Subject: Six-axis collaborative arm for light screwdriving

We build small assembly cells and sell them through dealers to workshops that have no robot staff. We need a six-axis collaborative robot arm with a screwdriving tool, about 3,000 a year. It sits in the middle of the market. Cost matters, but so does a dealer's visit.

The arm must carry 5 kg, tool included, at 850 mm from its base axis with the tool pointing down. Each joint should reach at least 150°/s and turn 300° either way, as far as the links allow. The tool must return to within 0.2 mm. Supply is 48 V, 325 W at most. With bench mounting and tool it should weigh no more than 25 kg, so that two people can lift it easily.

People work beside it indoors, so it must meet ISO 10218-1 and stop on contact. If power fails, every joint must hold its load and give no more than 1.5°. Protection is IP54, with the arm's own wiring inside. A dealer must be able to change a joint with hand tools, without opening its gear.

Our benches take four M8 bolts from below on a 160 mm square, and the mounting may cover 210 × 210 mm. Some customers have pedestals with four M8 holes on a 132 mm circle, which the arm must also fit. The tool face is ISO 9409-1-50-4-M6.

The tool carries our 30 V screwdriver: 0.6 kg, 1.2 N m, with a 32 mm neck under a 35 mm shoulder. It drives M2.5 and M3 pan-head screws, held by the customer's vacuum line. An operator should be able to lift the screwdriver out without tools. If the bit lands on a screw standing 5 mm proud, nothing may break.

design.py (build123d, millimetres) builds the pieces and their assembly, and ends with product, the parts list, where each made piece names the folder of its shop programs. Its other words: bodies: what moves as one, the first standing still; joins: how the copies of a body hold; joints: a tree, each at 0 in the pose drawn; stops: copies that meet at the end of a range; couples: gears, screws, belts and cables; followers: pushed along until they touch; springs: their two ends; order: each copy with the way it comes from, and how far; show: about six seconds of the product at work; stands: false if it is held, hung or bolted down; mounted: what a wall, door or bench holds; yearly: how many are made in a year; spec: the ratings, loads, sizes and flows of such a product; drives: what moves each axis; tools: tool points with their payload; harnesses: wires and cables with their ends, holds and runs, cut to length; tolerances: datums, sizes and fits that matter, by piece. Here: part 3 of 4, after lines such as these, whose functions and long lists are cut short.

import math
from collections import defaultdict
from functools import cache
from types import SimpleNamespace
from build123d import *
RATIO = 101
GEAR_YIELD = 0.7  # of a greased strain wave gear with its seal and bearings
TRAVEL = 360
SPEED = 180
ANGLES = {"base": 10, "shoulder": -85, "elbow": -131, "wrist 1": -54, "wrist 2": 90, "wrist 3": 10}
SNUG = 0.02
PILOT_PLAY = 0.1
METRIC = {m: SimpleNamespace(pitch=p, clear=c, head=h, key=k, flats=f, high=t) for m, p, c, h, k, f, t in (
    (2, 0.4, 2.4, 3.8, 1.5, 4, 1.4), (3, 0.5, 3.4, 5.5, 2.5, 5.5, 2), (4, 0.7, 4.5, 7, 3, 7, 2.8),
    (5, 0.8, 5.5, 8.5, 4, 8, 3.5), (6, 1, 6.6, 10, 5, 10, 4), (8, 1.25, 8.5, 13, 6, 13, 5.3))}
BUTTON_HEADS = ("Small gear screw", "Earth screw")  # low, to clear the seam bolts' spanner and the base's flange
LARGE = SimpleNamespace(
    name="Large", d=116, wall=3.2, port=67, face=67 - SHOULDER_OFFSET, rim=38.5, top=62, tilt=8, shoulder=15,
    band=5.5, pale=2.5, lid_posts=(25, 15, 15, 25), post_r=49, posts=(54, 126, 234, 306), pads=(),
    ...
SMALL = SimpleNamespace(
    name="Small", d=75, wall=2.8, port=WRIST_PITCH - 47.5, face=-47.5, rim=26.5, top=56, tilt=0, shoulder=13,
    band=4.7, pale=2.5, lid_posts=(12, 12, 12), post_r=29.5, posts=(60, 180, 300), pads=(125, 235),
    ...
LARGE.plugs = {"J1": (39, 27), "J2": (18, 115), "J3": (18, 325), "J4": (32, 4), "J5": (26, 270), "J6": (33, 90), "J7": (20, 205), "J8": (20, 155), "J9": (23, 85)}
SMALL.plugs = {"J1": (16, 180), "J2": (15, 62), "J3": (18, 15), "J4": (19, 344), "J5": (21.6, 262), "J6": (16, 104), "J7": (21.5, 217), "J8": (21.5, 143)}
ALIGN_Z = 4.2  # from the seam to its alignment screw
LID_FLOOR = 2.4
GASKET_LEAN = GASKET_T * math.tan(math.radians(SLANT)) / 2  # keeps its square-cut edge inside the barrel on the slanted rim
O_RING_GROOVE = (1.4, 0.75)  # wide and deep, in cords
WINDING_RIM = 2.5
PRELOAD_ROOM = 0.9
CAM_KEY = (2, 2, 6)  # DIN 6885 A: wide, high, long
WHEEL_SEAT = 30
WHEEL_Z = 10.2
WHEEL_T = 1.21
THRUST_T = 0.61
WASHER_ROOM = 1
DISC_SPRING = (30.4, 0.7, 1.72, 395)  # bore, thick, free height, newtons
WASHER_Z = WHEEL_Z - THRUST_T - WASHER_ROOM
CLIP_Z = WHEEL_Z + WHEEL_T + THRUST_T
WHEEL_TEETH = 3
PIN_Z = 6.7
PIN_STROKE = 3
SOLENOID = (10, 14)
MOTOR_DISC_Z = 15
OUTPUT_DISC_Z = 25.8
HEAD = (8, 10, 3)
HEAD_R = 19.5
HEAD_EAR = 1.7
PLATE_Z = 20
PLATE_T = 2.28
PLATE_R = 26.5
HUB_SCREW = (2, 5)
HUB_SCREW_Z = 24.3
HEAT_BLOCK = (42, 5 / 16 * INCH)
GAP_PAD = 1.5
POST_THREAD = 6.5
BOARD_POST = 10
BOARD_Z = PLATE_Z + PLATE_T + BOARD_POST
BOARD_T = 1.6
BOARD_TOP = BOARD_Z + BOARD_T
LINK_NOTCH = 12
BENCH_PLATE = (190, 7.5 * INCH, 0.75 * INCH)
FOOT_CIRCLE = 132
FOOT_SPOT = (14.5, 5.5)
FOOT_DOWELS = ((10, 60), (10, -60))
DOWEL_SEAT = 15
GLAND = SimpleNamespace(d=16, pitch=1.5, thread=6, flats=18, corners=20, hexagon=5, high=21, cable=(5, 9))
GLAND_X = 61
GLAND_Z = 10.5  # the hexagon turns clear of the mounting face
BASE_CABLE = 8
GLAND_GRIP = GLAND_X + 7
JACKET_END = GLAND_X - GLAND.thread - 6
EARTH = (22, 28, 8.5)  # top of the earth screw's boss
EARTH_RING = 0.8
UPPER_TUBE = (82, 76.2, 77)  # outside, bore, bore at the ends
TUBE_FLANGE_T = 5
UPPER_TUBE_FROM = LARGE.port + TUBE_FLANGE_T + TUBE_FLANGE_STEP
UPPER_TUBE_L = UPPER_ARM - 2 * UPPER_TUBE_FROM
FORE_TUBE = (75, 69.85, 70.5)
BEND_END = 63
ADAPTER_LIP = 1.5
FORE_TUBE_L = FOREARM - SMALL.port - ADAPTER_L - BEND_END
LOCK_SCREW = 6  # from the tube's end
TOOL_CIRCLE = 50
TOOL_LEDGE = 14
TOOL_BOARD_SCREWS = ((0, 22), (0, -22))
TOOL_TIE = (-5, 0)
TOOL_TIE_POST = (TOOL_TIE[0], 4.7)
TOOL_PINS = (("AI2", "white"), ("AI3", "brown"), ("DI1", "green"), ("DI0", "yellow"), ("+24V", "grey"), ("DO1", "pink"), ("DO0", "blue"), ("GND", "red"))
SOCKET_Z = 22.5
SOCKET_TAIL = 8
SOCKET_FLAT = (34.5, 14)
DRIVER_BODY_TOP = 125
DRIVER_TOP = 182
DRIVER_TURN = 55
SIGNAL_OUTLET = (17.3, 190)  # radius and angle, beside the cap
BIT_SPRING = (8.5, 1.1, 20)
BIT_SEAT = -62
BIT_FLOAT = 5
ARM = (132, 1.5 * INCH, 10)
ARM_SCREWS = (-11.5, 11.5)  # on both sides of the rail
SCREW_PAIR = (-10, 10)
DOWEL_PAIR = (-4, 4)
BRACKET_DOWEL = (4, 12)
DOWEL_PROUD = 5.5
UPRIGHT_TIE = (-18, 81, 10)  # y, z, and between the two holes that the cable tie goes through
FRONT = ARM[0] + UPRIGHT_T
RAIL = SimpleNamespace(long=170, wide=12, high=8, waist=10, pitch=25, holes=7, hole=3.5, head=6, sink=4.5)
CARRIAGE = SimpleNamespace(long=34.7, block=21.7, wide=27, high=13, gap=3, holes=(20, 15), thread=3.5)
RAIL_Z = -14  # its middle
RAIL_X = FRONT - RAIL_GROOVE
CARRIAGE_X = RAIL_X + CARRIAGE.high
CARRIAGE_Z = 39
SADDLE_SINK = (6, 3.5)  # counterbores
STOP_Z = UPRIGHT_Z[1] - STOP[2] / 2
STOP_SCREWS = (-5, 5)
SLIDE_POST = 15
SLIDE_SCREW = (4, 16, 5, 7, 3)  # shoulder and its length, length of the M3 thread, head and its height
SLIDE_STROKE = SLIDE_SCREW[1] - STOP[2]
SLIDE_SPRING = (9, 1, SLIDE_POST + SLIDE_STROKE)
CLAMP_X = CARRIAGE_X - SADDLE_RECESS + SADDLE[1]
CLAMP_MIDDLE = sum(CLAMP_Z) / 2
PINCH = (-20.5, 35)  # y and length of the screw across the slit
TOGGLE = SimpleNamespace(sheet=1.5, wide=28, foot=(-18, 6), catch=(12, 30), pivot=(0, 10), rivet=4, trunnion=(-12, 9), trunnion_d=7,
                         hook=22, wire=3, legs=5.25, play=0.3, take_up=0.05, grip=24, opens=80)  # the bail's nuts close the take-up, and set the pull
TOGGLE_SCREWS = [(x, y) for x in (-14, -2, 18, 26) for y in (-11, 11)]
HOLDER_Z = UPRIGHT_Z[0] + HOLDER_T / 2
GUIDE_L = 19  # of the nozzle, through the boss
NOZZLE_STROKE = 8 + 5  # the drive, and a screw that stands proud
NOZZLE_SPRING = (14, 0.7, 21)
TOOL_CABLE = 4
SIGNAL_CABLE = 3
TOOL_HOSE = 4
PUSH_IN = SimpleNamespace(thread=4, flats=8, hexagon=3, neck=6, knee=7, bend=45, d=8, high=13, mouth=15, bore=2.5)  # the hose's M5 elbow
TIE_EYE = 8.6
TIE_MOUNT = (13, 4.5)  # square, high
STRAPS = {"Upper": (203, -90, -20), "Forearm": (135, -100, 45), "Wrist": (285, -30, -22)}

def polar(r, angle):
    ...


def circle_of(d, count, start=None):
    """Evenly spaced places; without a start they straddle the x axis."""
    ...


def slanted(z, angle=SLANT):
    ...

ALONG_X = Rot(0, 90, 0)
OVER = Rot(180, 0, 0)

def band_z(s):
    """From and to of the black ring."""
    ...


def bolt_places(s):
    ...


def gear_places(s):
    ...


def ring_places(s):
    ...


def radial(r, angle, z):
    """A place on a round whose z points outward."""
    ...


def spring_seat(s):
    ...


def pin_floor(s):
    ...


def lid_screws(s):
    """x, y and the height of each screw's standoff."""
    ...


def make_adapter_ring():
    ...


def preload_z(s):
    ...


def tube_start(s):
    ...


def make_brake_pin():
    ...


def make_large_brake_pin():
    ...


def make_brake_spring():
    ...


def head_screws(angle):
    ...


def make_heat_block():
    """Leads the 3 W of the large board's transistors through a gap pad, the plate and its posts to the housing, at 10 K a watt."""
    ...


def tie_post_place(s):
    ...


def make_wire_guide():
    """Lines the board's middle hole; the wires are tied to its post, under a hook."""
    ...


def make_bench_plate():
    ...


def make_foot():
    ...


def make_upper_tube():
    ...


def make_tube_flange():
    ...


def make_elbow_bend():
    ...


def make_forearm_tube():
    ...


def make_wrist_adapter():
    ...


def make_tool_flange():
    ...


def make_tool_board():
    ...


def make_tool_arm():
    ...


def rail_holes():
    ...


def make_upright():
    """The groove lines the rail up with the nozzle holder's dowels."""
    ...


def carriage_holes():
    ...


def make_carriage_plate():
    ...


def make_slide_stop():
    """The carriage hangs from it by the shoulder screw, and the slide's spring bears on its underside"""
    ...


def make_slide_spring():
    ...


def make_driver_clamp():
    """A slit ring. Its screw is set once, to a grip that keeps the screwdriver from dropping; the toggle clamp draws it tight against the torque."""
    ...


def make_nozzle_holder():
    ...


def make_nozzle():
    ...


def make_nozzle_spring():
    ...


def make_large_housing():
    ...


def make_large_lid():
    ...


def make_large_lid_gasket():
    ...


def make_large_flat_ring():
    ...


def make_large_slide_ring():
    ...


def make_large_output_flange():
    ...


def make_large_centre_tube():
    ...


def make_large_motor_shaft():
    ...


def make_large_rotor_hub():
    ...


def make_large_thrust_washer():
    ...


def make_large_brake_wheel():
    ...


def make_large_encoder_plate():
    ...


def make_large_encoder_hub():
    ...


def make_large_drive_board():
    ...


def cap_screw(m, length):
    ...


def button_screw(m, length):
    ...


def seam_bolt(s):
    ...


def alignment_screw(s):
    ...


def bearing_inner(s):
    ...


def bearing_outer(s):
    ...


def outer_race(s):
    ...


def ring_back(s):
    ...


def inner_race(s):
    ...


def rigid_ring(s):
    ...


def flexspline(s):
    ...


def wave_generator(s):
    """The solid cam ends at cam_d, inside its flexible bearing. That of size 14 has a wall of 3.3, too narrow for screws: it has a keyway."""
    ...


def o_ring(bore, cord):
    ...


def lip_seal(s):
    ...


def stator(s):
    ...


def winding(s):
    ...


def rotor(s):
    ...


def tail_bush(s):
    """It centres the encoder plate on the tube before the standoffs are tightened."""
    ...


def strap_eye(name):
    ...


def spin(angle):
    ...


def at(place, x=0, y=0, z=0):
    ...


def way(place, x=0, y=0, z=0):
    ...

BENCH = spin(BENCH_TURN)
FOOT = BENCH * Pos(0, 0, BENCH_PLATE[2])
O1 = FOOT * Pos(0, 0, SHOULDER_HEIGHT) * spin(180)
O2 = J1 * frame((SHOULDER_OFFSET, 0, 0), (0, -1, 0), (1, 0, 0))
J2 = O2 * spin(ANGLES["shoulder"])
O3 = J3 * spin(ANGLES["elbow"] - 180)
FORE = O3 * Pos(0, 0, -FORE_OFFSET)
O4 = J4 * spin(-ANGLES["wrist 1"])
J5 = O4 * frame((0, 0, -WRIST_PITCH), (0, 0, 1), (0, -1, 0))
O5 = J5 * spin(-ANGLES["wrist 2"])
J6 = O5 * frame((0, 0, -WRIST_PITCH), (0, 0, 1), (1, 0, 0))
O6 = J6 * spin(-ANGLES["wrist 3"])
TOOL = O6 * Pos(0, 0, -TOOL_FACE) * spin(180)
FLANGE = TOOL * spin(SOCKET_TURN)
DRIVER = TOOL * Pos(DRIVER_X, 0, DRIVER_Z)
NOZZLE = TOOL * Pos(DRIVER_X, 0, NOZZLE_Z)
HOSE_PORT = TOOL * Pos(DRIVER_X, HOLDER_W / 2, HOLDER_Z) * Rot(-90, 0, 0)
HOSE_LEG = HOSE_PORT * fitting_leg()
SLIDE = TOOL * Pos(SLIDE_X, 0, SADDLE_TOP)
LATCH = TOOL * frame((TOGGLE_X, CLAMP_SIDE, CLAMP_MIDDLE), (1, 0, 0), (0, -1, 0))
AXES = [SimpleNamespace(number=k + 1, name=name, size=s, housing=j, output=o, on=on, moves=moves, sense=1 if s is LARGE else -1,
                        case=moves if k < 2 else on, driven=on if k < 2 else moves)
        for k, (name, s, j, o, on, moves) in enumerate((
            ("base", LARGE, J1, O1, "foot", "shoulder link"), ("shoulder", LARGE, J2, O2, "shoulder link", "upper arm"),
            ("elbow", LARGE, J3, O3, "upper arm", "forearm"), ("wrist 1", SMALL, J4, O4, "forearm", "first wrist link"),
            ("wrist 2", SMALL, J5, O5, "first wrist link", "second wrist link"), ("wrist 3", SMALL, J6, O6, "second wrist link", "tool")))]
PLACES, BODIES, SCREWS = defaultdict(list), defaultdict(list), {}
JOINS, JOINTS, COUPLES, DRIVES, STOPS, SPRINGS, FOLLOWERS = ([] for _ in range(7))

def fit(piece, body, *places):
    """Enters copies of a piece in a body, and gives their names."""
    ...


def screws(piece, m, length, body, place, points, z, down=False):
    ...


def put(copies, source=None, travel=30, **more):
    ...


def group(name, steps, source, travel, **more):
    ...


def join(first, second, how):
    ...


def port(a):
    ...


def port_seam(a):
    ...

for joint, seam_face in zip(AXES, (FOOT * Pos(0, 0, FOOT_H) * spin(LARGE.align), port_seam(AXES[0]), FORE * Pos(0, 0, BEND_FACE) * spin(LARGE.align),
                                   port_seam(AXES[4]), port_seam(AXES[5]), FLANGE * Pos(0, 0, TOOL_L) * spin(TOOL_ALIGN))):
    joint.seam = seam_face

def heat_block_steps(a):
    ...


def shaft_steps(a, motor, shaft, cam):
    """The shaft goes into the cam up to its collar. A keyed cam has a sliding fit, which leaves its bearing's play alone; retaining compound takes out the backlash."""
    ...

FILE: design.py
def joint_module(a):
    """The steps that build one joint on the bench, without its lid and seam rings"""
    s, j, o, n = a.size, a.housing, a.output, a.size.name
    case, driven, motor, pin_body, plunger_body = a.case, a.driven, f"{a.name} rotor", f"{a.name} brake pin", f"{a.name} solenoid"
    rear, front, axis = way(j, z=1), way(j, z=-1), way(j, z=a.sense)
    brake, plate_top, slip = j * Pos(*polar(s.brake_r, s.brake)), PLATE_Z + PLATE_T, f"{a.name} brake wheel"

    shell = fit(f"{n} housing", case, j)
    rear_outer, rear_inner = (fit(f"{n} bearing {r} ring", b, j * Pos(0, 0, s.bearing_z)) for r, b in (("outer", case), ("inner", motor)))
    front_outer, front_inner = (fit(f"{n} bearing {r} ring", b, j * Pos(0, 0, s.ring - s.bearing_w)) for r, b in (("outer", driven), ("inner", motor)))
    seal = fit(f"{n} lip seal", case, j * Pos(0, 0, s.seat))
    stack = fit(f"{n} stator", case, j)
    windings = fit(f"{n} stator winding", case, j * Pos(0, 0, s.stack[1]), j * Pos(0, 0, s.stack[0]) * OVER)
    hat, cam = fit(f"{n} flexspline", case, j), fit(f"{n} wave generator", motor, j)
    rigid = fit(f"{n} rigid ring", driven, o)
    races = fit(f"{n} roller bearing outer race", case, j) + fit(f"{n} roller bearing inner race", driven, o)
    shaft, hub, magnets = (fit(f"{n} {piece}", motor, j) for piece in ("motor shaft", "rotor hub", "rotor"))
    flange, tube = fit(f"{n} output flange", driven, a.seam * Pos(0, 0, -s.face)), fit(f"{n} centre tube", driven, o)
    disc_hub, hub_screw = fit(f"{n} encoder hub", driven, j * spin(s.heads[0])), j * radial((s.tube_seat - SNUG) / 2 + HUB_SCREW[1], s.heads[0], HUB_SCREW_Z)
    preload = fit(f"{n} preload washer", driven, o * Pos(0, 0, preload_z(s)))
    washer = fit("Brake disc spring" if s is LARGE else "Small wave washer", motor, j * Pos(0, 0, WASHER_Z))
    wheel = fit(f"{n} brake wheel", slip, j * Pos(0, 0, WHEEL_Z) * spin(s.brake + 180 / WHEEL_TEETH))
    thrust = fit(f"{n} thrust washer", motor, j * Pos(0, 0, WHEEL_Z - THRUST_T), j * Pos(0, 0, WHEEL_Z + WHEEL_T))
    clip = fit("Circlip", motor, j * Pos(0, 0, CLIP_Z))
    spring, pin = fit("Brake spring", case, brake * Pos(0, 0, pin_floor(s))), fit(s.pin_name, pin_body, brake * Pos(0, 0, PIN_Z))
    solenoid, plunger = fit("Solenoid", case, brake * Pos(0, 0, plate_top)), fit("Solenoid plunger", plunger_body, brake * Pos(0, 0, plate_top))
    motor_disc, output_disc = fit("Motor encoder disc", motor, j * Pos(0, 0, MOTOR_DISC_Z)), fit("Output encoder disc", driven, o * Pos(0, 0, OUTPUT_DISC_Z))
    plate, bush = (fit(f"{n} {piece}", case, j * Pos(0, 0, PLATE_Z)) for piece in ("encoder plate", "tail bush"))
    board, guide = fit(f"{n} drive board", case, j * Pos(0, 0, BOARD_Z)), fit("Wire guide", case, j * Pos(0, 0, BOARD_TOP) * spin(s.guide))
    tie_post = fit("Tie post", case, j * Pos(*tie_post_place(s), BOARD_TOP))
    lid_gasket = fit(f"{n} lid gasket", case, j * slanted(s.rim).location * Pos(GASKET_LEAN, 0, 0))

    for first, second in ((rear_outer + seal, shell), (rear_inner + front_inner + hub, shaft), (bush, plate), (tube, flange)):
        join(first, second, "press")
    for first, second in ((stack + lid_gasket, shell), (magnets + motor_disc, hub), (output_disc, disc_hub), (guide, board)):
        join(first, second, "glue")
    join(clip, hub, "snap")  # opened with pliers
    join(tie_post, board, "snap")

    angle = ANGLES[a.name]
    JOINTS.extend([
        {"name": a.name, "type": "hinge", "on": a.on, "moves": a.moves, "at": at(j, z=s.race), "axis": axis, "range": [-TRAVEL - angle, TRAVEL - angle]},
        {"name": motor, "type": "hinge", "on": case, "moves": motor, "at": at(j, z=s.bearing_z), "axis": axis},
        {"name": slip, "type": "hinge", "on": motor, "moves": slip, "at": at(j, z=WHEEL_Z), "axis": axis, "holds_by": thrust[:1] + wheel},
        *[{"name": b, "type": "slide", "on": case, "moves": b, "at": at(brake, z=z), "axis": rear, "range": [0, PIN_STROKE]} for b, z in ((plunger_body, plate_top), (pin_body, PIN_Z))]])
    # 200 teeth on the fixed flexspline and 202 on the rigid ring: the gear sold as 100 to 1 gives 101.
    COUPLES.append({"follows": motor, "drive": a.name, "ratio": RATIO if case == a.on else -RATIO, "between": cam + (rigid if case == a.on else hat), "unit": True})
    DRIVES.extend([{"joint": a.name, "by": stack + magnets, "rated": s.rated, "peak": s.peak, "speed": SPEED, "brake": True},
                   {"joint": plunger_body, "by": solenoid + plunger, "rated": 1.5, "peak": 1.5, "speed": 100}])
    FOLLOWERS.append({"joint": pin_body, "between": pin + plunger, "toward": 1})
    STOPS.extend({"joint": plunger_body, "at": end, "between": plunger + solenoid} for end in (0, PIN_STROKE))
    SPRINGS.append({"copy": spring[0], "from": [case, at(brake, z=pin_floor(s))], "to": [pin_body, at(brake, z=spring_seat(s))]})
    a.shell, a.board, a.plate, a.winding = shell[0], board[0], plate[0], windings[0]

    posts = [j * spin(angle) * Pos(s.post_r, 0, 0) for angle in s.posts]
    lid_posts = [fit(f"Lid standoff {length}", case, post * Pos(0, 0, BOARD_TOP))[0] for post, length in zip(posts, s.lid_posts)]
    a.last = lid_posts[0]
    return [
        put(shell), put(rear_outer + rear_inner, front, 60), put(seal, front, 50), put(stack + windings, rear, 100),
        *group(f"{a.name} gear", [
            put(hat + races + rigid + cam), *shaft_steps(a, motor, shaft, cam),
            put(fit(f"{n} O-ring", case, j * Pos(0, 0, s.seat - O_RING_GROOVE[1] * s.o_ring[1] / 2)), rear, 50)], front, 80),
        put(screws(f"{n} gear screw", s.m, s.gear_screw, case, j, gear_places(s), s.race, True), front, 60),
        put(spring, rear, 90), put(pin, rear, 80),
        # The shaft's front end, still bare, stands on the press's anvil, so that no bearing takes the 5 kN.
        *group(f"{a.name} rotor set", [put(hub), put(magnets, front), *[put(piece, rear) for piece in (washer, thrust[:1], wheel, thrust[1:], clip, motor_disc)]], rear, 90),
        put(front_outer + front_inner, front),  # by its inner ring, with the shaft's tail on the anvil
        put(fit(f"{n} output O-ring", driven, o * Pos(0, 0, s.ring + O_RING_GROOVE[1] * s.output_o_ring[1] / 2)), front),
        *group(f"{a.name} output", [put(flange), put(tube, rear), put(preload, rear, 120)], front, 120),
        put(screws(f"{n} output screw", s.m, s.ring_screw, driven, o, ring_places(s), s.ring - s.web, True), front),
        *group(f"{a.name} encoder set", [
            put(plate), put(bush, front), *(heat_block_steps(a) if s is LARGE else []),
            put(fit("Motor read head", case, j * Pos(0, 0, PLATE_Z) * spin(s.heads[0]) * OVER), front),
            put(screws("Read head screw", 2, 4, case, j, head_screws(s.heads[0]), PLATE_Z - HEAD_EAR, True), front),
            put(fit("Output read head", case, j * Pos(0, 0, plate_top) * spin(s.heads[1])), rear),
            put(screws("Read head screw", 2, 4, case, j, head_screws(s.heads[1]), plate_top + HEAD_EAR), rear),
            put(solenoid + plunger, rear)], rear, 60),
        put(fit("Board standoff", case, *[post * Pos(0, 0, plate_top) for post in posts]), rear, 60),
        *group(f"{a.name} output disc", [put(disc_hub), put(output_disc, front)], rear, 50),
        put(fit("Hub screw", driven, hub_screw), way(hub_screw, z=1), 60),
        *group(f"{a.name} board", [put(board), put(guide + tie_post, rear)], rear, 50),
        put(lid_gasket, rear, 60), put(lid_posts, rear, 50)]


def seam_bolts(s, body, face):
    """Started in the port; tightened through the seam's gap once the flange is twisted home."""
    places = [face * spin(180 / s.bolts + 360 * k / s.bolts) * Pos(s.bolt_circle / 2, 0, s.flange) * spin(30) for k in range(s.bolts)]
    return put(fit(f"{s.name} seam bolt", body, *places), way(face, z=1))


def output_bolts(a):
    return seam_bolts(a.size, a.driven, a.output * Pos(0, 0, a.size.face))


def aligned(s, body, seam):
    place = seam * radial((s.pilot - PILOT_PLAY) / 2 + s.align_screw - s.dog[1], 0, -ALIGN_Z)
    return put(fit(f"{s.name} alignment screw", body, place), way(place, z=1), 20)


def bayonet(name, steps, s, flange, side):
    """Brings on a group that has the flange with the keyholes (side 1) or the bolts (side -1)."""
    return group(name, steps, way(flange, z=side), 25, turn={"at": at(flange), "axis": way(flange, z=1), "angle": -side * s.twist})


def close_seam(a):
    s = a.size
    band = fit(f"{s.name} flat ring", a.case, a.housing * Pos(0, 0, band_z(s)[0]))
    pale = fit(f"{s.name} slide ring", a.case, a.housing)
    join(band, [a.shell], "press")
    return [aligned(s, a.driven, a.seam), put(pale, in_place="opened"), put(band, in_place="opened")]


def lid_steps(a):
    s, j, rear = a.size, a.housing, way(a.housing, z=1)
    SCREWS["Lid screw"] = 3, 8
    return [put(fit(f"{s.name} lid", a.case, j), rear, 60), put(fit("Lid screw", a.case, *[j * Pos(x, y, z + LID_FLOOR) for x, y, z in lid_screws(s)]), rear)]


def foot_steps():
    up, plate = [0, 0, 1], fit("Bench plate", "foot", BENCH)
    pins = fit("Foot dowel", "foot", *[FOOT * Pos(x, y, -DOWEL_SEAT) for x, y in FOOT_DOWELS])
    join(pins, plate, "press")
    return [put(plate), put(pins, up),
            *group("foot set", [put(fit("Foot", "foot", FOOT)), put(fit("Cable gland", "foot", FOOT * Pos(GLAND_X, 0, GLAND_Z) * ALONG_X), way(FOOT, 1)),
                                put(screws("Earth screw", 4, 6, "foot", FOOT, [EARTH[:2]], EARTH[2] + EARTH_RING), up)], up, 30),
            put(screws("Foot screw", 8, 20, "foot", FOOT, circle_of(FOOT_CIRCLE, 4), FOOT_SPOT[1]), up, 40)]


def adapter_ring(a):
    band = fit("Adapter ring", "forearm", port(a) * Pos(0, 0, ADAPTER_LIP))
    join(band, ["Wrist adapter-1"], "press")
    return put(band, in_place="opened")


def tube_screws(a):
    """They come in from both sides of the tube."""
    return [put(screws("Tube screw", LARGE.m, 12, "upper arm", port(a), [p for p in bolt_places(LARGE) if p[1] * side > 0], TUBE_FLANGE_T),
                path=[way(port(a), z=20), way(port(a), y=150 * side)]) for side in (1, -1)]


def lock_screws(body, link, start, sizes, length):
    return [put(fit("Lock screw", body, *[side * Pos(start + x, 0, sizes[0] / 2 - 0.2) for x in (LOCK_SCREW, length - LOCK_SCREW)]), way(side, z=1), 9)
            for side in (link, link * OVER)]


def upper_tube_steps():
    tube, flanges = fit("Upper tube", "upper arm", J2 * Pos(UPPER_TUBE_FROM, 0, 0) * ALONG_X), fit("Tube flange", "upper arm", port(AXES[1]), port(AXES[2]))
    join(flanges, tube, "glue")
    return [put(tube), put(flanges[:1], way(J2, -1)), put(flanges[1:], way(J2, 1)), *lock_screws("upper arm", J2, UPPER_TUBE_FROM, UPPER_TUBE, UPPER_TUBE_L)]


def forearm_steps():
    bend, adapter = fit("Elbow bend", "forearm", FORE), fit("Wrist adapter", "forearm", port(AXES[3]))
    tube = fit("Forearm tube", "forearm", FORE * Pos(BEND_END, 0, 0) * ALONG_X)
    join(bend + adapter, tube, "glue")
    return [put(bend), put(tube, way(FORE, 1)), put(adapter, way(FORE, 1)), *lock_screws("forearm", FORE, BEND_END, FORE_TUBE, FORE_TUBE_L)]


def tool_flange_steps():
    up, board = way(TOOL, z=1), fit("Tool board", "tool", FLANGE * Pos(0, 0, TOOL_LEDGE))
    post = fit("Tie post", "tool", FLANGE * Pos(*TOOL_TIE_POST, TOOL_LEDGE + BOARD_T))
    join(post, board, "snap")
    return [put(fit("Tool flange", "tool", FLANGE)), put(board, up), put(post, up),
            put(screws("Tool board screw", 3, 6, "tool", FLANGE, TOOL_BOARD_SCREWS, TOOL_LEDGE + BOARD_T), up),
            put(fit("Tool socket", "tool", FLANGE * Pos(SOCKET_FLAT[0], 0, SOCKET_Z) * ALONG_X), way(FLANGE, 1))]


def bracket_screws(piece, m, length, body, x, places, side):
    """Their heads lie on the plane x and look ahead (side 1) or behind."""
    SCREWS[piece] = m, length
    return put(fit(piece, body, *[TOOL * Pos(x, y, z) * Rot(0, 90 * side, 0) for y, z in places]), way(TOOL, side))


def bracket_dowels(plate, body, x, z, side):
    """They stand out of the plate's face x."""
    dowels = fit("Bracket dowel", body, *[TOOL * Pos(x + side * DOWEL_PROUD, y, z) * Rot(0, -90 * side, 0) for y in DOWEL_PAIR])
    join(dowels, plate, "press")
    return put(dowels, way(TOOL, side))


def upright_steps():
    ahead, upright = way(TOOL, 1), fit("Upright", "tool", TOOL)
    sunk, covered = RAIL_X + RAIL.high - RAIL.sink, min(rail_holes(), key=lambda z: abs(z - CARRIAGE_Z))
    return [put(upright), bracket_dowels(upright, "tool", ARM[0], -ARM[2] / 2, -1), bracket_dowels(upright, "tool", FRONT, HOLDER_Z, 1),
            put(fit("Tool arm", "tool", TOOL), way(TOOL, -1)), bracket_screws("Upright screw", 5, 16, "tool", FRONT, [(y, -ARM[2] / 2) for y in ARM_SCREWS], 1),
            put(fit("Guide rail", "tool", TOOL * Pos(RAIL_X, 0, RAIL_Z)) + fit("Guide carriage", "carriage", TOOL * Pos(RAIL_X, 0, CARRIAGE_Z)), ahead),
            bracket_screws("Rail screw", 3, 10, "tool", sunk, [(0, z) for z in rail_holes() if z != covered], 1),
            bracket_screws("Rail screw", 3, 10, "tool", sunk, [(0, covered)], 1) | {"aside": {"Guide carriage-1": way(TOOL, z=CARRIAGE.long / 2 + 1)}}]

def slide_steps():
    """Spring and weight hold the carriage on its stop with 30 N; it gives way if the bit meets a screw that stands proud."""
    up, ahead = way(TOOL, z=1), way(TOOL, 1)
    plate, stop = fit("Carriage plate", "carriage", TOOL), fit("Slide stop", "tool", TOOL)
    post, spring, screw = fit("Slide standoff", "carriage", SLIDE), fit("Slide spring", "tool", SLIDE), fit("Slide screw", "carriage", SLIDE * Pos(0, 0, SLIDE_POST))
    JOINTS.append({"name": "slide", "type": "slide", "on": "tool", "moves": "carriage", "at": at(TOOL, RAIL_X + RAIL.high / 2, 0, CARRIAGE_Z), "axis": up, "range": [0, SLIDE_STROKE]})
    STOPS.extend([{"joint": "slide", "at": 0, "between": screw + stop}, {"joint": "slide", "at": SLIDE_STROKE, "between": post + stop}])
    SPRINGS.append({"copy": spring[0], "from": ["tool", at(SLIDE, z=SLIDE_SPRING[2])], "to": ["carriage", at(SLIDE)]})
    return [*group("clamp set", [put(plate), bracket_dowels(plate, "carriage", CLAMP_X, CLAMP_MIDDLE, 1), put(fit("Driver clamp", "carriage", TOOL), ahead),
                                 bracket_screws("Pinch screw", 4, PINCH[1], "carriage", CLAMP_X, [(PINCH[0], CLAMP_MIDDLE)], -1),
                                 bracket_screws("Holder screw", 4, 16, "carriage", CARRIAGE_X, [(y, CLAMP_MIDDLE) for y in SCREW_PAIR], -1), put(post, up), *toggle_steps()], ahead, 60),
            bracket_screws("Carriage screw", 3, 8, "carriage", CLAMP_X - SADDLE_SINK[1], carriage_holes(), 1), put(spring, up), put(stop, up),
            bracket_screws("Stop screw", 3, 16, "tool", ARM[0], [(y, STOP_Z) for y in STOP_SCREWS], -1), put(screw, up)]


def toggle_steps():
    out, across = way(LATCH, z=1), way(LATCH, y=1)
    base, catch = fit("Toggle base", "carriage", LATCH), fit("Toggle catch", "carriage", LATCH)
    lever, grip, bail = fit("Toggle lever", "toggle lever", LATCH), fit("Toggle grip", "toggle lever", LATCH), fit("Toggle bail", "toggle bail", LATCH)
    pivot, trunnion = (at(LATCH, x, 0, z) for x, z in (TOGGLE.pivot, TOGGLE.trunnion))
    JOINTS.extend([{"name": "toggle", "type": "hinge", "on": "carriage", "moves": "toggle lever", "at": pivot, "axis": across, "range": [0, TOGGLE.opens], "holds_by": bail + catch},
                   {"name": "bail", "type": "hinge", "on": "toggle lever", "moves": "toggle bail", "at": trunnion, "axis": across, "range": [-TOGGLE.opens, 0]}])
    STOPS.extend({"joint": "toggle", "at": end, "between": lever + base} for end in (0, TOGGLE.opens))
    FOLLOWERS.append({"joint": "bail", "between": bail + catch, "pushed": True})
    return [put(base + lever + grip + bail + catch, out), put(screws("Toggle screw", 3, 6, "carriage", LATCH, TOGGLE_SCREWS, TOGGLE.sheet), out)]


def nozzle_steps():
    down, ahead = way(TOOL, z=-1), way(TOOL, 1)
    holder, nozzle = fit("Nozzle holder", "tool", TOOL * Pos(0, 0, HOLDER_Z)), fit("Nozzle", "nozzle", NOZZLE)
    spring, clip = fit("Nozzle spring", "tool", NOZZLE * Pos(0, 0, -NOZZLE_SPRING[2])), fit("Nozzle clip", "nozzle", NOZZLE * Pos(0, 0, GUIDE_L) * spin(180))
    join(clip, nozzle, "snap")
    JOINTS.append({"name": "nozzle", "type": "slide", "on": "tool", "moves": "nozzle", "at": at(NOZZLE), "axis": way(TOOL, z=1), "range": [0, NOZZLE_STROKE]})
    STOPS.extend([{"joint": "nozzle", "at": 0, "between": clip + holder}, {"joint": "nozzle", "at": NOZZLE_STROKE, "between": nozzle + holder}])
    SPRINGS.append({"copy": spring[0], "from": ["tool", at(NOZZLE)], "to": ["nozzle", at(NOZZLE, z=-NOZZLE_SPRING[2])]})
    return [put(holder, ahead), bracket_screws("Holder screw", 4, 16, "tool", ARM[0], [(y, HOLDER_Z) for y in SCREW_PAIR], -1),
            put(fit("Hose fitting", "tool", HOSE_PORT) + fit("Hose fitting collar", "tool", HOSE_LEG), way(TOOL, y=1)),
            put(spring, down), put(nozzle, down, 45), put(clip, ahead)]


def driver_step():
    up, body = way(TOOL, z=1), fit("Screwdriver body", "carriage", DRIVER)
    rest = [fit(f"Screwdriver {piece}", "carriage", DRIVER)[0] for piece in ("nose", "cap", "switch", "pivot")] + fit("Screwdriver trigger", "carriage", DRIVER * spin(DRIVER_TURN))
    spindle, cushion = fit("Screwdriver spindle", "spindle", DRIVER), fit("Screwdriver spring", "spindle", DRIVER * Pos(0, 0, BIT_SEAT))
    bit = fit("Screwdriver bit", "bit", DRIVER)
    join(["Driver clamp-1"], body, "clamp")
    JOINTS.extend([{"name": "bit", "type": "hinge", "on": "carriage", "moves": "spindle", "at": at(DRIVER, z=BIT_SEAT), "axis": way(TOOL, z=-1)},
                   {"name": "bit float", "type": "slide", "on": "spindle", "moves": "bit", "at": at(DRIVER, z=BIT_SEAT), "axis": up, "range": [0, BIT_FLOAT]}])
    DRIVES.append({"joint": "bit", "by": body + spindle, "rated": 0.8, "peak": 1.2, "speed": 6000})
    STOPS.extend({"joint": "bit float", "at": end, "between": bit + spindle} for end in (0, BIT_FLOAT))
    SPRINGS.append({"copy": cushion[0], "from": ["spindle", at(DRIVER, z=BIT_SEAT + BIT_SPRING[2])], "to": ["bit", at(DRIVER, z=BIT_SEAT)]})
    return put(body + rest + spindle + cushion + bit, up, 190)


def screwdriver_steps():
    down, pin = way(TOOL, z=-1), fit("Tool dowel", "tool", FLANGE * Pos(TOOL_CIRCLE / 2, 0, -6.5))
    join(pin, ["Tool flange-1"], "press")
    return [put(pin, down), *group("screwdriving tool", [*upright_steps(), *slide_steps(), *nozzle_steps(), driver_step()], down, 15),
            put(screws("Tool screw", 6, 16, "tool", TOOL, circle_of(TOOL_CIRCLE, 4), -ARM[2], True), down)]


STRAP_PLACES = {name: (J2 if name == "Upper" else FORE) * Pos(x, 0, 0) * ALONG_X * spin(angle) for name, (x, angle, _) in STRAPS.items()}
# A tie mount behind each wrist joint: its body, what it is bonded to, its place, and the way the lines cross it
MOUNTS = [("first wrist link", "Small housing-2", J5 * ALONG_X * radial(SMALL.d / 2, 90, 31), 85),
          ("second wrist link", "Small housing-3", J6 * radial(SMALL.d / 2, 275, -22), 25),
          ("tool", "Tool flange-1", TOOL * radial(SMALL.d / 2, 128, 19), -15)]


def strap_steps():
    upper, *fore = (fit(f"{name} cable strap", "upper arm" if name == "Upper" else "forearm", place)[0] for name, place in STRAP_PLACES.items())
    join([upper], ["Upper tube-1"], "tie")
    join(fore, ["Forearm tube-1"], "tie")
    steps = [put([upper, *fore], in_place="tied")]
    for body, barrel, place, _ in MOUNTS:
        mount = fit("Tie mount", body, place)
        join(mount, [barrel], "glue")
        steps.append(put(mount, way(place, z=1), 10))
    return steps


def arm_steps():
    base, shoulder, elbow, first, second, third = AXES
    return [
        *foot_steps(), output_bolts(base), *bayonet("base joint", joint_module(base), LARGE, O1, 1), *close_seam(base),
        output_bolts(shoulder), *bayonet("shoulder joint", joint_module(shoulder), LARGE, O2, 1), *close_seam(shoulder),
        *group("upper tube set", upper_tube_steps(), way(J2, 1), 20), aligned(LARGE, "upper arm", port_seam(shoulder)), *tube_screws(shoulder),
        *group("elbow joint", joint_module(elbow), way(J2, 1), 20), aligned(LARGE, "upper arm", port_seam(elbow)), *tube_screws(elbow),
        *bayonet("forearm set", [*forearm_steps(), output_bolts(elbow)], LARGE, O3, -1), *close_seam(elbow),
        *bayonet("wrist 1 joint", [*joint_module(first), seam_bolts(SMALL, "forearm", port(first))], SMALL, port(first), -1),
        aligned(SMALL, "forearm", port_seam(first)), adapter_ring(first),
        *bayonet("wrist 2 joint", [*joint_module(second), output_bolts(first)], SMALL, O4, -1), *close_seam(first),
        *bayonet("wrist 3 joint", [*joint_module(third), output_bolts(second)], SMALL, O5, -1), *close_seam(second),
        *bayonet("tool flange set", [*tool_flange_steps(), output_bolts(third)], SMALL, O6, -1), *close_seam(third),
        *[step for a in AXES for step in lid_steps(a)], *screwdriver_steps(), *strap_steps()]


ORDER = arm_steps()


# ---------------------------------------------------------------- wiring
# 48 V, 7 A (15 A peak), fused at 8 A in the control box, and an RS-485 bus come through the base cable, whose screens end in the gland,
# and pass from board to board through the centre tubes, the bus as a twisted pair. The wrists' thinner wires lie behind a slow 3 A fuse on the elbow's board (J9).
# The cable's earth core is screwed to the foot. Seam faces, gear seats and the tubes' butt ends are masked bare, and carry the earth on with the preloaded roller bearings.
# The box's stop button brakes the arm with its motors; then safety relays cut the 48 V, and every brake pin springs in.
# Each drive board: 48 V to its three half bridges and on to the motor (J5; large 11.3 A, 15.7 A peak, on 17.5 A terminals; small 1.7 A, 4.4 A peak, on a 6 A plug),
# and through a fuse to the brake's solenoid (J6; 0.43 A for 30 ms to pull in, pulsed down to 0.11 A to hold);
# 12 V, 0.1 A from a step-down converter to the gate drivers; 3.3 V, 0.13 A from a second one, which loses 0.08 W, to the processor and both encoders (J7, J8).
# Tool board: 12 or 24 V, 0.6 A, two inputs, two outputs and two analogue inputs to the tool socket (J3).
# The screwdriver's 30 V, 1.7 A, its start and torque signals and its vacuum come from outside, along the arm.

SUPPLY_NETS, BUS_NETS = (("GND", "black"), ("+48V", "red")), (("BUS_A", "white"), ("BUS_B", "green"))  # from pin 1 on
LYING_PLUGS = {"J1": (-2, 8, 13), "J3": (47, -5, 13), "J5": (0, -48, 3)}  # the loops to the large board's plugs that lie flat
# Free lengths from the ties to the plugs, and of the leads
LARGE.leads = {"J1": 37, "J2": 29, "J3": 32, "J4": 30, "J5": 39, "J6": 23, "J7": 50, "J8": 45, "J9": 37, "glue": 20}
SMALL.leads = {"J1": 31, "J2": 30, "J3": 26, "J4": 26, "J5": 48, "J6": 22, "J7": 50, "J8": 40, "glue": 19.5}


def arch(a, ref, start):
    """The top of the loop from a place over the board to one of its plugs."""
    if a.size is LARGE and ref in LYING_PLUGS:
        return at(a.housing * Pos(0, 0, BOARD_TOP), *LYING_PLUGS[ref])
    x, y = polar(*a.size.plugs[ref])
    return at(a.housing, (x + start[0]) / 2, (y + start[1]) / 2, BOARD_TOP + (18 if ref in ("J1", "J3", "J5", "J9") else 13))


def board_side(a, refs, tied_to, tie, onward):
    """Where a link's wires reach a drive board: two plugs, a tie, and the way on from there."""
    tag = a.name.replace(" ", "")
    ends = {f"{tag}_{kind}": {"board": a.board, "ref": ref, "keyed": "by the length of the leads"} for kind, ref in zip(("supply", "bus"), refs)}
    return SimpleNamespace(tag=tag, ends=ends, holds={tag: {"tie": f"{tied_to}-{a.number}", "at": at(a.housing, *tie, BOARD_TOP + 4), "along": way(a.housing, z=1)}},
                           runs=[tail(tag, a.size.leads[end["ref"]], arch(a, end["ref"], tie), name) for name, end in ends.items()], onward=onward)


def by_tube(a, supply="J1"):
    s = a.size
    return board_side(a, (supply, "J2"), "Wire guide", polar(3.4, s.guide), [at(a.housing, z=z) for z in (PLATE_Z, s.seat, tube_start(s) + 6)])


def by_port(a):
    x, y = tie_post_place(a.size)[0] + 1, LINK_NOTCH / 2 - 2
    return board_side(a, ("J3", "J4"), "Tie post", (x, y), [at(a.housing, x + 1, y / 2, PLATE_Z), at(a.housing, x + 3, 0, WHEEL_Z), at(a.housing, a.size.d / 2)])


def supply_wires(first, second, size, amps, fused=False):
    return [[f"{net}_FUSED>{net}" if fused and net == "+48V" else net, f"{first}.{pin}", f"{second}.{pin}", f"{size} flex PTFE {colour}", amps] for pin, (net, colour) in enumerate(SUPPLY_NETS, 1)]


def bus_pair(first, second, skip=0):
    """Twisted a turn in 25 mm from end to end, and left without a jacket: a joint's turn only opens or closes its lay by a quarter."""
    return [[net, f"{first}.{pin + skip}", f"{second}.{pin}", f"AWG26 flex PTFE twisted pair {colour}", 0.05] for pin, (net, colour) in enumerate(BUS_NETS, 1)]


def tail(*via):
    """From a tie to a plug."""
    return {"via": list(via), "cover": "twisted"} if via[-1].endswith("bus") else list(via)


def link(name, after, first, second, length, size, amps, between=(), fused=False, **cover):
    return {"name": name, "after": after, "ends": first.ends | second.ends, "holds": first.holds | second.holds,
            "wires": supply_wires(f"{first.tag}_supply", f"{second.tag}_supply", size, amps, fused) + bus_pair(f"{first.tag}_bus", f"{second.tag}_bus"),
            "runs": [*first.runs, {"via": [first.tag, length, *first.onward, *between, *second.onward[::-1], second.tag], **cover}, *second.runs]}


def base_cable():
    """Its 6 m lose 1.1 V at 7 A. Its own cores go on from where the jacket ends. The gland is tightened before the foot goes on the plate."""
    side, out, amps, earth = by_tube(AXES[0]), way(FOOT, 1), 7, "green-yellow"
    cores = [*[(net, colour, amps) for net, colour in SUPPLY_NETS], ("PE", earth, 0), *[(net, f"{colour} AWG26", 0.05) for net, colour in BUS_NETS]]
    return {"name": "Base cable", "after": "@base joint",
            "ends": {"box": {"by": "open", "at": at(FOOT, 135, 95, BASE_CABLE / 2 + 0.2 - BENCH_PLATE[2]), "out": way(FOOT, y=-1)},
                     "strip": {"by": "strip", "at": at(FOOT, JACKET_END, 0, GLAND_Z), "along": way(FOOT, -1)},
                     "earth": {"on": "Earth screw-1", "by": "ring M4", "at": at(FOOT, *EARTH), "out": way(FOOT, y=-1), "row": way(FOOT, z=1), "after": "Earth screw-1"},
                     **{name: {**end, "fitted_in_place": True} for name, end in side.ends.items()}},
            "holds": {"gland": {"by": "Cable gland-1", "at": at(FOOT, GLAND_GRIP, 0, GLAND_Z), "along": out, "after": "Earth screw-1"}, **side.holds},
            "runs": [["box", 140, "gland", GLAND_GRIP - JACKET_END, "strip"], ["strip", 38, "earth"], ["strip", 218, at(FOOT, 28, -22, 5.5), at(FOOT, 8, -34, 5.5), at(FOOT, -2, -16, 5.5), *side.onward[::-1], side.tag], *side.runs],
            "cables": [{"kind": "3xAWG16 screened robot cable with a screened twisted pair", "d": BASE_CABLE, "from": "box", "to": "strip",
                        "cores": [[net, str(k), str(k), *rest] for k, (net, *rest) in enumerate(cores, 1)]}],
            "wires": [*supply_wires("strip", "base_supply", "AWG16", amps), ["PE", "strip.3", "earth.1", f"AWG16 flex PTFE {earth}"], *bus_pair("strip", "base_bus", 3)]}


def tool_side():
    """Plugged in and tied on the bench; the other end is fed through the joint as the flange goes on."""
    post = f"Tie post-{len(AXES) + 1}"
    ends = {f"tool_{kind}": {"board": "Tool board-1", "ref": ref, "after": post} for kind, ref in (("supply", "J1"), ("bus", "J2"))}
    tie = {"tie": post, "at": at(FLANGE, *TOOL_TIE, TOOL_LEDGE + BOARD_T + 2.8), "along": way(FLANGE, -1), "after": post}
    return SimpleNamespace(tag="tool", ends=ends, holds={"tool": tie}, onward=[at(FLANGE, 2, 0, TOOL_LEDGE + 7)], runs=[tail("tool", length, name) for length, name in zip((24, 14), ends)])


def motor_amps(s, torque):
    return round(torque / (RATIO * GEAR_YIELD * s.per_amp), 1)


def unit_leads(a):
    """The leads that motor, solenoid and read heads come with."""
    s, j, n = a.size, a.housing, a.number
    phase, amps = "AWG16 flex" if s is LARGE else "AWG22", motor_amps(s, s.rated)
    head, rim, sensor = HEAD_R + HEAD[0] / 2, PLATE_R + 4, (("+3V3", "red"), ("GND", "black"))

    def lead(name, unit, ref, angle, r, z, way_r, size, current, nets):
        side = j * spin(angle)
        points = [at(side, way_r, 0, z + 6), at(side, way_r, 0, BOARD_TOP + 3)] if way_r > r else []
        return {"name": f"{a.name.capitalize()} {name} lead", "after": a.last,
                "ends": {"unit": {"on": unit, "by": "lead", "at": at(side, r, 0, z), "out": way(side, 1) if points else way(side, z=1), "row": way(side, y=1)},
                         "plug": {"board": a.board, "ref": ref}},
                "runs": [["unit", s.leads[ref], *points, arch(a, ref, polar(max(r, way_r), angle)), "plug"]],
                "wires": [[net, f"unit.{k}", f"plug.{k}", f"{size} PTFE {colour}", current] for k, (net, colour) in enumerate(nets, 1)]}

    motor = lead("motor", a.winding, "J5", s.motor_leads, s.stator_d / 2 - WINDING_RIM, s.stack[1] + s.winding / 3, s.board_r - 2.5, phase, amps, (("U", "blue"), ("V", "yellow"), ("W", "brown")))
    # A dab of silicone keeps the motor's leads on the wall, clear of the brake wheel.
    motor["holds"] = {"wall": {"by": "glue", "on": a.shell, "at": at(j * spin(s.motor_leads), s.board_r - 0.8, 0, WHEEL_Z + 6), "along": way(j, z=1), "after": a.winding}}
    motor["runs"][0][1:3] = s.leads["glue"], "wall", s.leads["J5"]
    return [motor,
            lead("solenoid", f"Solenoid-{n}", "J6", s.brake, s.brake_r - 3, PLATE_Z + PLATE_T + SOLENOID[1], 0, "AWG26", 0.11, (("+48V_BRAKE", "red"), ("BRAKE", "blue"))),
            lead("motor encoder", f"Motor read head-{n}", "J7", s.heads[0], head, PLATE_Z - 2, rim, "AWG30", 0.03, (*sensor, ("A", "white"), ("B", "green"), ("INDEX", "yellow"))),
            lead("output encoder", f"Output read head-{n}", "J8", s.heads[1], head, PLATE_Z + PLATE_T + 2, rim, "AWG30", 0.03,
                 (*sensor, ("CLOCK", "white"), ("MISO", "green"), ("MOSI", "yellow"), ("SELECT", "blue")))]


def socket_lead():
    return {"name": "Tool socket lead", "after": "Tool socket-1", "runs": [["socket", 21, "plug"]],
            "ends": {"socket": {"on": "Tool socket-1", "by": "lead", "at": at(FLANGE, SOCKET_FLAT[0] - SOCKET_TAIL, 0, SOCKET_Z), "out": way(FLANGE, -1), "row": way(FLANGE, y=1)},
                     "plug": {"board": "Tool board-1", "ref": "J3"}},
            "wires": [[net, f"socket.{k}", f"plug.{k}", f"AWG30 PTFE {colour}", 0.6 if net in ("+24V", "GND") else 0.3] for k, (net, colour) in enumerate(TOOL_PINS, 1)]}


def on_tool(*points):
    return [at(TOOL, *point) for point in points]


def sleeved(*via):
    return {"via": list(via), "cover": "braid"}


def screwdriver_lines():
    """Supply cable, signal lead and hose of the tool. They are tied to every link from the upper arm on, and cross each joint in a loop that winds a full turn round it either way."""
    # A loop that lies on the bench behind the arm pays out for the base and the shoulder; the depth of the elbow's loop, and the three loops behind the wrists
    eyes = [(hold, f"{name} cable strap-1", place * strap_eye(name)) for hold, (name, place) in zip(("upper", "fore1", "fore2"), STRAP_PLACES.items())]
    up = way(TOOL, z=1)
    return {"name": "Screwdriver lines",
            "ends": {"bench": {"by": "open", "at": [-115, 150, 5.2], "out": [0, 1, 0]},
                     "driver": {"on": "Screwdriver cap-1", "by": "lead", "at": at(DRIVER, z=DRIVER_TOP), "out": up},
                     "signal": {"on": "Screwdriver body-1", "by": "lead", "at": at(DRIVER, *polar(*SIGNAL_OUTLET), DRIVER_BODY_TOP), "out": up},
                     "vacuum": {"on": "Hose fitting-1", "by": "fitting", "at": at(HOSE_LEG, z=PUSH_IN.mouth), "out": way(HOSE_LEG, z=1)}},
            "holds": {**{hold: {"by": strap, "at": at(eye), "along": way(eye, z=1)} for hold, strap, eye in eyes},
                      **{f"wrist{k}": {"tie": f"Tie mount-{k}", "at": at(place, z=TIE_MOUNT[1] + TIE_EYE / 2 + 0.5), "along": way(place * spin(turn), 1)}
                         for k, (_, _, place, turn) in enumerate(MOUNTS, 1)},
                      "upright": {"tie": "Upright-1", "at": at(TOOL, ARM[0] - TIE_EYE / 2 - 0.5, *UPRIGHT_TIE[:2]), "along": way(TOOL, 0, *polar(1, 75))},
                      "fork": {"at": at(TOOL, 123, 15, 186), "along": up}},
            "runs": [["bench", 1200, [-115, 330, 5], [-25, 410, 5], [55, 330, 5], [105, 170, 20], [100, 70, 120], [35, 25, 190], [-45, -60, 245], "upper"],
                     sleeved("upper", 580, [-70, -50, 370], [-95, 55, 360], [-65, 135, 355], [10, 135, 395], [30, 35, 425], "fore1"),
                     sleeved("fore1", 180, [60, -95, 370], "fore2"),
                     sleeved("fore2", 615, [220, -140, 290], [285, -155, 220], [320, -215, 155], [290, -300, 155], [215, -310, 220], "wrist1"),
                     sleeved("wrist1", 420, [120, -195, 265], [145, -150, 290], [195, -150, 330], [220, -205, 350], [215, -265, 330], "wrist2"),
                     sleeved("wrist2", 475, [180, -275, 205], [205, -215, 160], [250, -165, 200], [255, -190, 270], [220, -255, 295], "wrist3"),
                     sleeved("wrist3", 250, [240, -345, 195], [255, -420, 230], "upright"),
                     sleeved("upright", 120, "fork"),
                     ["fork", 155, *on_tool((125, 15, 240), (175, 5, 240)), "driver"],
                     ["fork", 110, *on_tool((145, 10, 200), (165, 0, 170)), "signal"],
                     ["fork", 470, *on_tool((120, 75, 230), (140, 135, 185), (160, 140, 105), (175, 120, 30), (185, 80, -40)), "vacuum"]],
            "cables": [{"kind": "2x0.34 black robot cable", "d": TOOL_CABLE, "from": "bench", "to": "driver", "cores": [["+30V", "1", "1", "red", 1.7], ["0V", "2", "2", "black", 1.7]]},
                       {"kind": "2x0.14 white robot cable", "d": SIGNAL_CABLE, "from": "bench", "to": "signal",
                        "cores": [["START", "3", "1", "white", 0.02], ["TIGHT", "4", "2", "green", 0.02]]},
                       {"kind": f"white PU hose {TOOL_HOSE}x2.5", "d": TOOL_HOSE, "from": "bench", "to": "vacuum"}]}


def harnesses():
    base, shoulder, elbow, first, second, third = AXES
    return [*(lead for a in AXES for lead in unit_leads(a)), socket_lead(), base_cable(), screwdriver_lines(),
            link("Shoulder link wires", "@shoulder joint", by_port(base), by_tube(shoulder), 180, "AWG18", 6),
            link("Upper arm wires", "@elbow joint", by_port(shoulder), by_port(elbow), 398, "AWG18", 4, cover="ties"),
            link("Forearm wires", "@wrist 1 joint", by_tube(elbow, "J9"), by_port(first), 548, "AWG22", 2.4, [at(FORE, 12, 0, 12), at(FORE, BEND_END)], fused=True),
            link("First wrist wires", "@wrist 2 joint", by_tube(first), by_port(second), 138, "AWG22", 1.7),
            link("Second wrist wires", "@wrist 3 joint", by_tube(second), by_port(third), 138, "AWG22", 1),
            link("Tool wires", "@tool flange set", by_tube(third), tool_side(), 112, "AWG22", 0.4)]


HARNESSES = harnesses()

# ---------------------------------------------------------------- list of pieces

GREY, BLUE, BRIGHT = "#77767a paint", "#9cc3e0 plastic", "aluminium"


def made(material, finish, *names, **more):
    return {n: {"folder": n.lower().replace(" ", "_"), "material": material, "finish": finish, **more} for n in names}


def bought(name, material, finish, grams, **more):
    return {"bought": name, "material": material, "finish": finish, "grams": grams, **more}


def thread(male, d, start, end, pitch=None, place=(0, 0)):
    return {"male": male, "d": d, "pitch": pitch or METRIC[d].pitch, "from": [*place, start], "to": [*place, end]}


def bought_standoff(length, stud):
    return bought(f"male-female hexagon standoff M3 x {length} + {stud}, 5.5 across flats, brass", "brass", "brass", round(0.22 * length, 1),
                  threads=[thread(True, 3, 0, -stud), thread(False, 3, length, length - POST_THREAD)])


def bought_washer(bore, outside, room, thick, waves, free, newtons):
    return bought(f"wave spring washer {bore} x {outside} x {thick}, {waves} waves, free height {free}, {newtons} N at {room:.1f}", "spring steel", "blackened steel",
                  round(0.0062 * (outside ** 2 - bore ** 2) * thick, 1), flexible=True)


def joint_pieces(s, gear_grams, motor, motor_grams):
    n = s.name
    gear = f"strain wave reducer, hat-type unit {s.gear} with crossed roller bearing, 100 to 1, {s.peak} N m peak, {'keyed' if s.keyed else 'bolted'} cam, bore and O-ring grooves to order"
    hat, rigid, cam, outer, inner = gear_grams
    holes = [thread(False, s.m, ring_back(s), ring_back(s) + 2 * s.m, place=p) for p in ring_places(s)]
    return {
        **made("aluminium A380", GREY, f"{n} housing"), **made("PP", BLUE, f"{n} lid"),
        **made("foam", "black rubber", f"{n} lid gasket"),  # closed-cell EPDM
        **made("rubber NBR", "black rubber", f"{n} flat ring"), **made("PTFE", "#e4e4e4 plastic", f"{n} slide ring", flexible=True),
        **made("aluminium 7075-T6", BRIGHT, f"{n} output flange", f"{n} rotor hub"), **made("aluminium 6061-T6", BRIGHT, f"{n} centre tube", f"{n} encoder hub"),
        **made("steel C45", "steel", f"{n} motor shaft"), **made("alloy steel 42CrMo4", "blackened steel", f"{n} brake wheel"), **made("phosphor bronze", "bronze", f"{n} thrust washer"),
        **made("aluminium 5052-H32", BRIGHT, f"{n} encoder plate"), **made("FR4", "green plastic", f"{n} drive board"),
        f"{n} flexspline": bought(gear, "alloy steel", "bright steel", hat),
        f"{n} rigid ring": bought(gear, "ductile iron", "grey steel", rigid),
        f"{n} wave generator": bought(gear, "bearing steel", "bright steel", cam),
        f"{n} roller bearing outer race": bought(gear, "bearing steel", "bright steel", outer),
        f"{n} roller bearing inner race": bought(gear, "bearing steel", "bright steel", inner, threads=holes),
        f"{n} bearing outer ring": {"bought": f"BEARING {s.bearing}"},  # sealed on both sides
        f"{n} bearing inner ring": {"bought": f"BEARING {s.bearing}"},
        f"{n} lip seal": bought("rotary shaft seal {} x {} x {}, NBR".format(*s.seal), "rubber NBR", "black rubber", s.seal[2] - 2),
        f"{n} O-ring": {"bought": "ORING {}x{}".format(*s.o_ring)},
        f"{n} output O-ring": {"bought": "ORING {}x{}".format(*s.output_o_ring)},
        f"{n} alignment screw": bought(f"set screw with dog point ISO 4028 M{s.align_m} x {s.align_screw}, 45H", "steel", "blackened steel", round(0.0043 * s.align_m ** 2 * s.align_screw, 1),
                                       threads=[thread(True, s.align_m, 0, s.dog[1] - s.align_screw)]),
        f"{n} stator": bought(motor, "laminated silicon steel", "steel", motor_grams[0]),
        f"{n} stator winding": bought(motor, "copper, potted", "copper", motor_grams[1]),
        f"{n} rotor": bought(motor, "steel ring with neodymium magnets", "nickel", motor_grams[2]),
        f"{n} preload washer": bought_washer(s.preload_bore, s.bearing_d - 0.5, PRELOAD_ROOM, *s.preload_washer),
        f"{n} tail bush": bought(f"flanged polymer plain bush {s.tube_seat} x {s.tube_seat + 2}", "acetal (POM)", "#e8dfa8 plastic", 0.4),
        f"{n} seam bolt": bought(f"hexagon screw with captive washer ISO 10644 M{s.m} x {s.bolt}, 10.9", "steel", "zinc steel", s.m - 2.2, threads=[thread(True, s.m, 0, s.washer - s.bolt)])}


# At 100 C the solenoid still pulls in with 1 N, against 0.35 N of the brake spring.
SOLENOID_NAME = f"tubular push solenoid 10 x 14, stroke {PIN_STROKE}, 112 ohm: holds 1.5 N on 1.3 W, and pulls in with 1.8 N on a pulse of 48 V"
INCREMENTAL, ABSOLUTE = "magnetic encoder disc and read head 40, incremental, 3.3 V", "magnetic encoder disc and read head 40, absolute 18 bit, SPI, 3.3 V"
SCREWDRIVER = "brushless electric screwdriver 30 V 50 W with motor, clutch, remote start and sprung spindle (20 to 35 N), 1.2 N m, 1000 rpm"
TOGGLE_CLAMP = "latch-type toggle clamp with U-bolt M3 and catch, holds 1 kN"
GUIDE_RAIL = f"profile rail and carriage miniature {RAIL.wide}, standard, {RAIL.long} long, 2.84 kN"
FITTING = "push-in pneumatic fitting M5, 4 mm tube, swivel elbow 45 degrees, 10 bar"
PIECES = {
    **made("aluminium 6061-T6", BRIGHT, "Bench plate", "Upper tube", "Tube flange", "Forearm tube", "Wrist adapter", "Tool flange", "Tool arm", "Heat block"),
    **made("aluminium 6061-T6", BRIGHT, "Upright", "Carriage plate", "Slide stop", "Driver clamp", "Nozzle holder"),
    **made("aluminium A356", BRIGHT, "Foot"), **made("aluminium A356", GREY, "Elbow bend"), **made("FR4", "green plastic", "Tool board"),
    **made("alloy steel 42CrMo4", "blackened steel", "Brake pin", "Large brake pin"), **made("stainless steel 303", "stainless steel", "Nozzle"),
    **made("spring steel", "steel", "Brake spring", "Nozzle spring", "Slide spring"), **made("PA6", "white plastic", "Wire guide"), **made("rubber NBR", "black rubber", "Adapter ring"),
    **joint_pieces(LARGE, (115, 165, 115, 490, 435), f"frameless torque motor 85 x 23, 48 V, {LARGE.per_amp} N m/A, 1.6 N m, 2.4 N m peak, 3100 rpm", (370, 64, 170)),
    **joint_pieces(SMALL, (46, 44, 28, 145, 127), f"frameless torque motor 50 x 14, 48 V, {SMALL.per_amp} N m/A, 0.2 N m, 0.42 N m peak, 3800 rpm", (88, 12, 40)),
    "Brake disc spring": bought("slim disc spring {} x {} x {}, free height {}, {} N at {:.1f}".format(LARGE.slip_d, *DISC_SPRING, WASHER_ROOM), "spring steel", "blackened steel", 3.6, flexible=True),
    "Small wave washer": bought_washer(WHEEL_SEAT, SMALL.slip_d, WASHER_ROOM, *SMALL.slip_washer),
    "Cam key": bought("parallel key DIN6885 A {} x {} x {}, steel C45".format(*CAM_KEY), "steel C45", "steel", 0.2),
    "Circlip": bought("shaft circlip DIN 471 30 x 1.5, groove 28.6 x 1.6", "spring steel", "blackened spring steel", 3.2),
    "Solenoid": bought(SOLENOID_NAME, "steel and copper", "zinc steel", 6),
    "Solenoid plunger": bought(SOLENOID_NAME, "steel", "steel", 1),
    "Motor encoder disc": bought(INCREMENTAL, "steel", "blackened steel", 6),
    "Motor read head": bought(INCREMENTAL, "glass-epoxy", "black plastic", 1),
    "Output encoder disc": bought(ABSOLUTE, "steel", "blackened steel", 6),
    "Output read head": bought(ABSOLUTE, "glass-epoxy", "black plastic", 1),
    "Tie post": bought("push-in nylon post for a cable tie, 6 x 7, hole 2.5", "PA6", "white plastic", 0.1),
    "Board standoff": bought_standoff(BOARD_POST, 8),
    **{f"Lid standoff {length}": bought_standoff(length, 6) for length in (12, 15, 25)},
    **{name: {"bought": f"{'ISO7380' if name in BUTTON_HEADS else 'ISO4762'} M{m}x{length}", "finish": "zinc steel"} for name, (m, length) in SCREWS.items()},
    "Lock screw": {"bought": "ISO4026 M4x6"},
    "Hub screw": {"bought": "ISO4026 M{}x{}".format(*HUB_SCREW)},
    "Bracket dowel": {"bought": "ISO2338 {}x{}".format(*BRACKET_DOWEL)},
    "Gap pad": bought(f"self-adhesive thermal gap pad {HEAT_BLOCK[0]} x 8 x {GAP_PAD}, 3 W/mK", "silicone rubber", "grey rubber", 1.2),
    "Foot dowel": {"bought": "ISO2338 8x20"},
    "Tool dowel": {"bought": "ISO2338 6x12"},
    "Nozzle clip": {"bought": "DIN6799 8"},
    "Cable gland": bought("brass cable gland M{} x {} with O-ring and screen contact, cable {} to {} mm, IP68".format(GLAND.d, GLAND.pitch, *GLAND.cable), "brass", "nickel", 25,
                          threads=[thread(True, GLAND.d, 0, -GLAND.thread, GLAND.pitch)]),
    "Tool socket": bought("circular connector M8 A, 8 pins, panel, with O-ring and leads, 30 V, 1.5 A", "brass", "nickel", 5, threads=[thread(True, 8, 0, -SOCKET_TAIL, 1)]),
    "Screwdriver body": bought(SCREWDRIVER, "ABS", "#f07818 plastic", 400),
    "Screwdriver nose": bought(SCREWDRIVER, "steel", "black paint", 70),
    "Screwdriver cap": bought(SCREWDRIVER, "zinc", "grey steel", 50),
    "Screwdriver trigger": bought(SCREWDRIVER, "ABS", "black plastic", 4),
    "Screwdriver switch": bought(SCREWDRIVER, "ABS", "#a84c10 plastic", 0.4),
    "Screwdriver pivot": bought(SCREWDRIVER, "ABS", "white plastic", 4),
    "Screwdriver spindle": bought(SCREWDRIVER, "steel", "steel", 16),
    "Screwdriver spring": bought(SCREWDRIVER, "spring steel", "steel", 2),
    "Screwdriver bit": bought(SCREWDRIVER, "tool steel", "steel", 12),
    "Guide rail": bought(GUIDE_RAIL, "bearing steel", "grey steel", round(0.65 * RAIL.long)),
    "Guide carriage": bought(GUIDE_RAIL, "bearing steel", "steel", 34, threads=[
        {"male": False, "d": 3, "pitch": 0.5, "from": [CARRIAGE.high, y, z - CARRIAGE_Z], "to": [CARRIAGE.high - CARRIAGE.thread, y, z - CARRIAGE_Z]} for y, z in carriage_holes()]),
    "Slide standoff": bought_standoff(SLIDE_POST, 6),
    "Slide screw": bought("shoulder screw {} x {}, M3, 12.9".format(*SLIDE_SCREW), "steel", "blackened steel", 2.6, threads=[thread(True, 3, 0, -SLIDE_SCREW[2])]),
    **{f"Toggle {part}": bought(TOGGLE_CLAMP, "mild steel", "zinc steel", grams) for part, grams in (("base", 12), ("lever", 16), ("bail", 11), ("catch", 9))},
    "Toggle grip": bought(TOGGLE_CLAMP, "PVC", "#b0182c plastic", 6),
    "Hose fitting": bought(FITTING, "brass", "nickel", 4, threads=[thread(True, 5, 0, -4)]),
    "Hose fitting collar": bought(FITTING, "pom", "black plastic", 0.14),
    **{f"{name} cable strap": bought("double-loop cable tie 4.8 x 370 with swivel", "PA6", "black plastic", 2, flexible=True) for name in STRAPS},
    "Tie mount": bought("bond-on cable tie mount 13 x 13 for round faces, four-way", "PA6", "black plastic", 1)}


def pose(base, shoulder, elbow, seconds, roll=0, turn=0):
    return {"move": {"base": base, "shoulder": shoulder, "elbow": elbow, "wrist 1": -shoulder - elbow, "wrist 2": roll, "wrist 3": turn}, "seconds": seconds}


def copies(name, piece):
    return [place * piece for place in PLACES[name]]


def cap_screws(name):
    return copies(name, (button_screw if name in BUTTON_HEADS else cap_screw)(*SCREWS[name]))


if __name__ == "__main__":
    assembly = Compound(children=[
        *copies("Bench plate", make_bench_plate()),  # Bench plate
        *copies("Foot", make_foot()),  # Foot
        *copies("Upper tube", make_upper_tube()),  # Upper tube
        *copies("Tube flange", make_tube_flange()),  # Tube flange
        *copies("Elbow bend", make_elbow_bend()),  # Elbow bend
        *copies("Forearm tube", make_forearm_tube()),  # Forearm tube
        *copies("Wrist adapter", make_wrist_adapter()),  # Wrist adapter
        *copies("Tool flange", make_tool_flange()),  # Tool flange
        *copies("Tool board", make_tool_board()),  # Tool board
        *copies("Brake pin", make_brake_pin()),  # Brake pin
        *copies("Large brake pin", make_large_brake_pin()),  # Large brake pin
        *copies("Heat block", make_heat_block()),  # Heat block
        *copies("Brake spring", make_brake_spring()),  # Brake spring
        *copies("Wire guide", make_wire_guide()),  # Wire guide
        *copies("Tool arm", make_tool_arm()),  # Tool arm
        *copies("Upright", make_upright()),  # Upright
        *copies("Carriage plate", make_carriage_plate()),  # Carriage plate
        *copies("Slide stop", make_slide_stop()),  # Slide stop
        *copies("Slide spring", make_slide_spring()),  # Slide spring
        *copies("Driver clamp", make_driver_clamp()),  # Driver clamp
        *copies("Nozzle holder", make_nozzle_holder()),  # Nozzle holder
        *copies("Nozzle", make_nozzle()),  # Nozzle
        *copies("Nozzle spring", make_nozzle_spring()),  # Nozzle spring
        *copies("Adapter ring", make_adapter_ring()),  # Adapter ring
        *copies("Large housing", make_large_housing()),  # Large housing
        *copies("Large lid", make_large_lid()),  # Large lid
        *copies("Large lid gasket", make_large_lid_gasket()),  # Large lid gasket
        *copies("Large flat ring", make_large_flat_ring()),  # Large flat ring
        *copies("Large slide ring", make_large_slide_ring()),  # Large slide ring
        *copies("Large output flange", make_large_output_flange()),  # Large output flange
        *copies("Large centre tube", make_large_centre_tube()),  # Large centre tube
        *copies("Large motor shaft", make_large_motor_shaft()),  # Large motor shaft
        *copies("Large rotor hub", make_large_rotor_hub()),  # Large rotor hub
        *copies("Large brake wheel", make_large_brake_wheel()),  # Large brake wheel
        *copies("Large thrust washer", make_large_thrust_washer()),  # Large thrust washer
        *copies("Large encoder plate", make_large_encoder_plate()),  # Large encoder plate

        *copies("Large encoder hub", make_large_encoder_hub()),  # Large encoder hub
        *copies("Large drive board", make_large_drive_board()),  # Large drive board
        *copies("Large flexspline", flexspline(LARGE)),  # Large flexspline
        *copies("Large rigid ring", rigid_ring(LARGE)),  # Large rigid ring
        *copies("Large wave generator", wave_generator(LARGE)),  # Large wave generator
        *copies("Large roller bearing outer race", outer_race(LARGE)),  # Large roller bearing outer race
        *copies("Large roller bearing inner race", inner_race(LARGE)),  # Large roller bearing inner race
        *copies("Large bearing outer ring", bearing_outer(LARGE)),  # Large bearing outer ring
        *copies("Large bearing inner ring", bearing_inner(LARGE)),  # Large bearing inner ring
        *copies("Large lip seal", lip_seal(LARGE)),  # Large lip seal
        *copies("Large O-ring", o_ring(*LARGE.o_ring)),  # Large O-ring
        *copies("Large output O-ring", o_ring(*LARGE.output_o_ring)),  # Large output O-ring
        *copies("Large stator", stator(LARGE)),  # Large stator
        *copies("Large stator winding", winding(LARGE)),  # Large stator winding
        *copies("Large rotor", rotor(LARGE)),  # Large rotor
        *copies("Large tail bush", tail_bush(LARGE)),  # Large tail bush
        *copies("Large seam bolt", seam_bolt(LARGE)),  # Large seam bolt
        *copies("Large alignment screw", alignment_screw(LARGE)),  # Large alignment screw
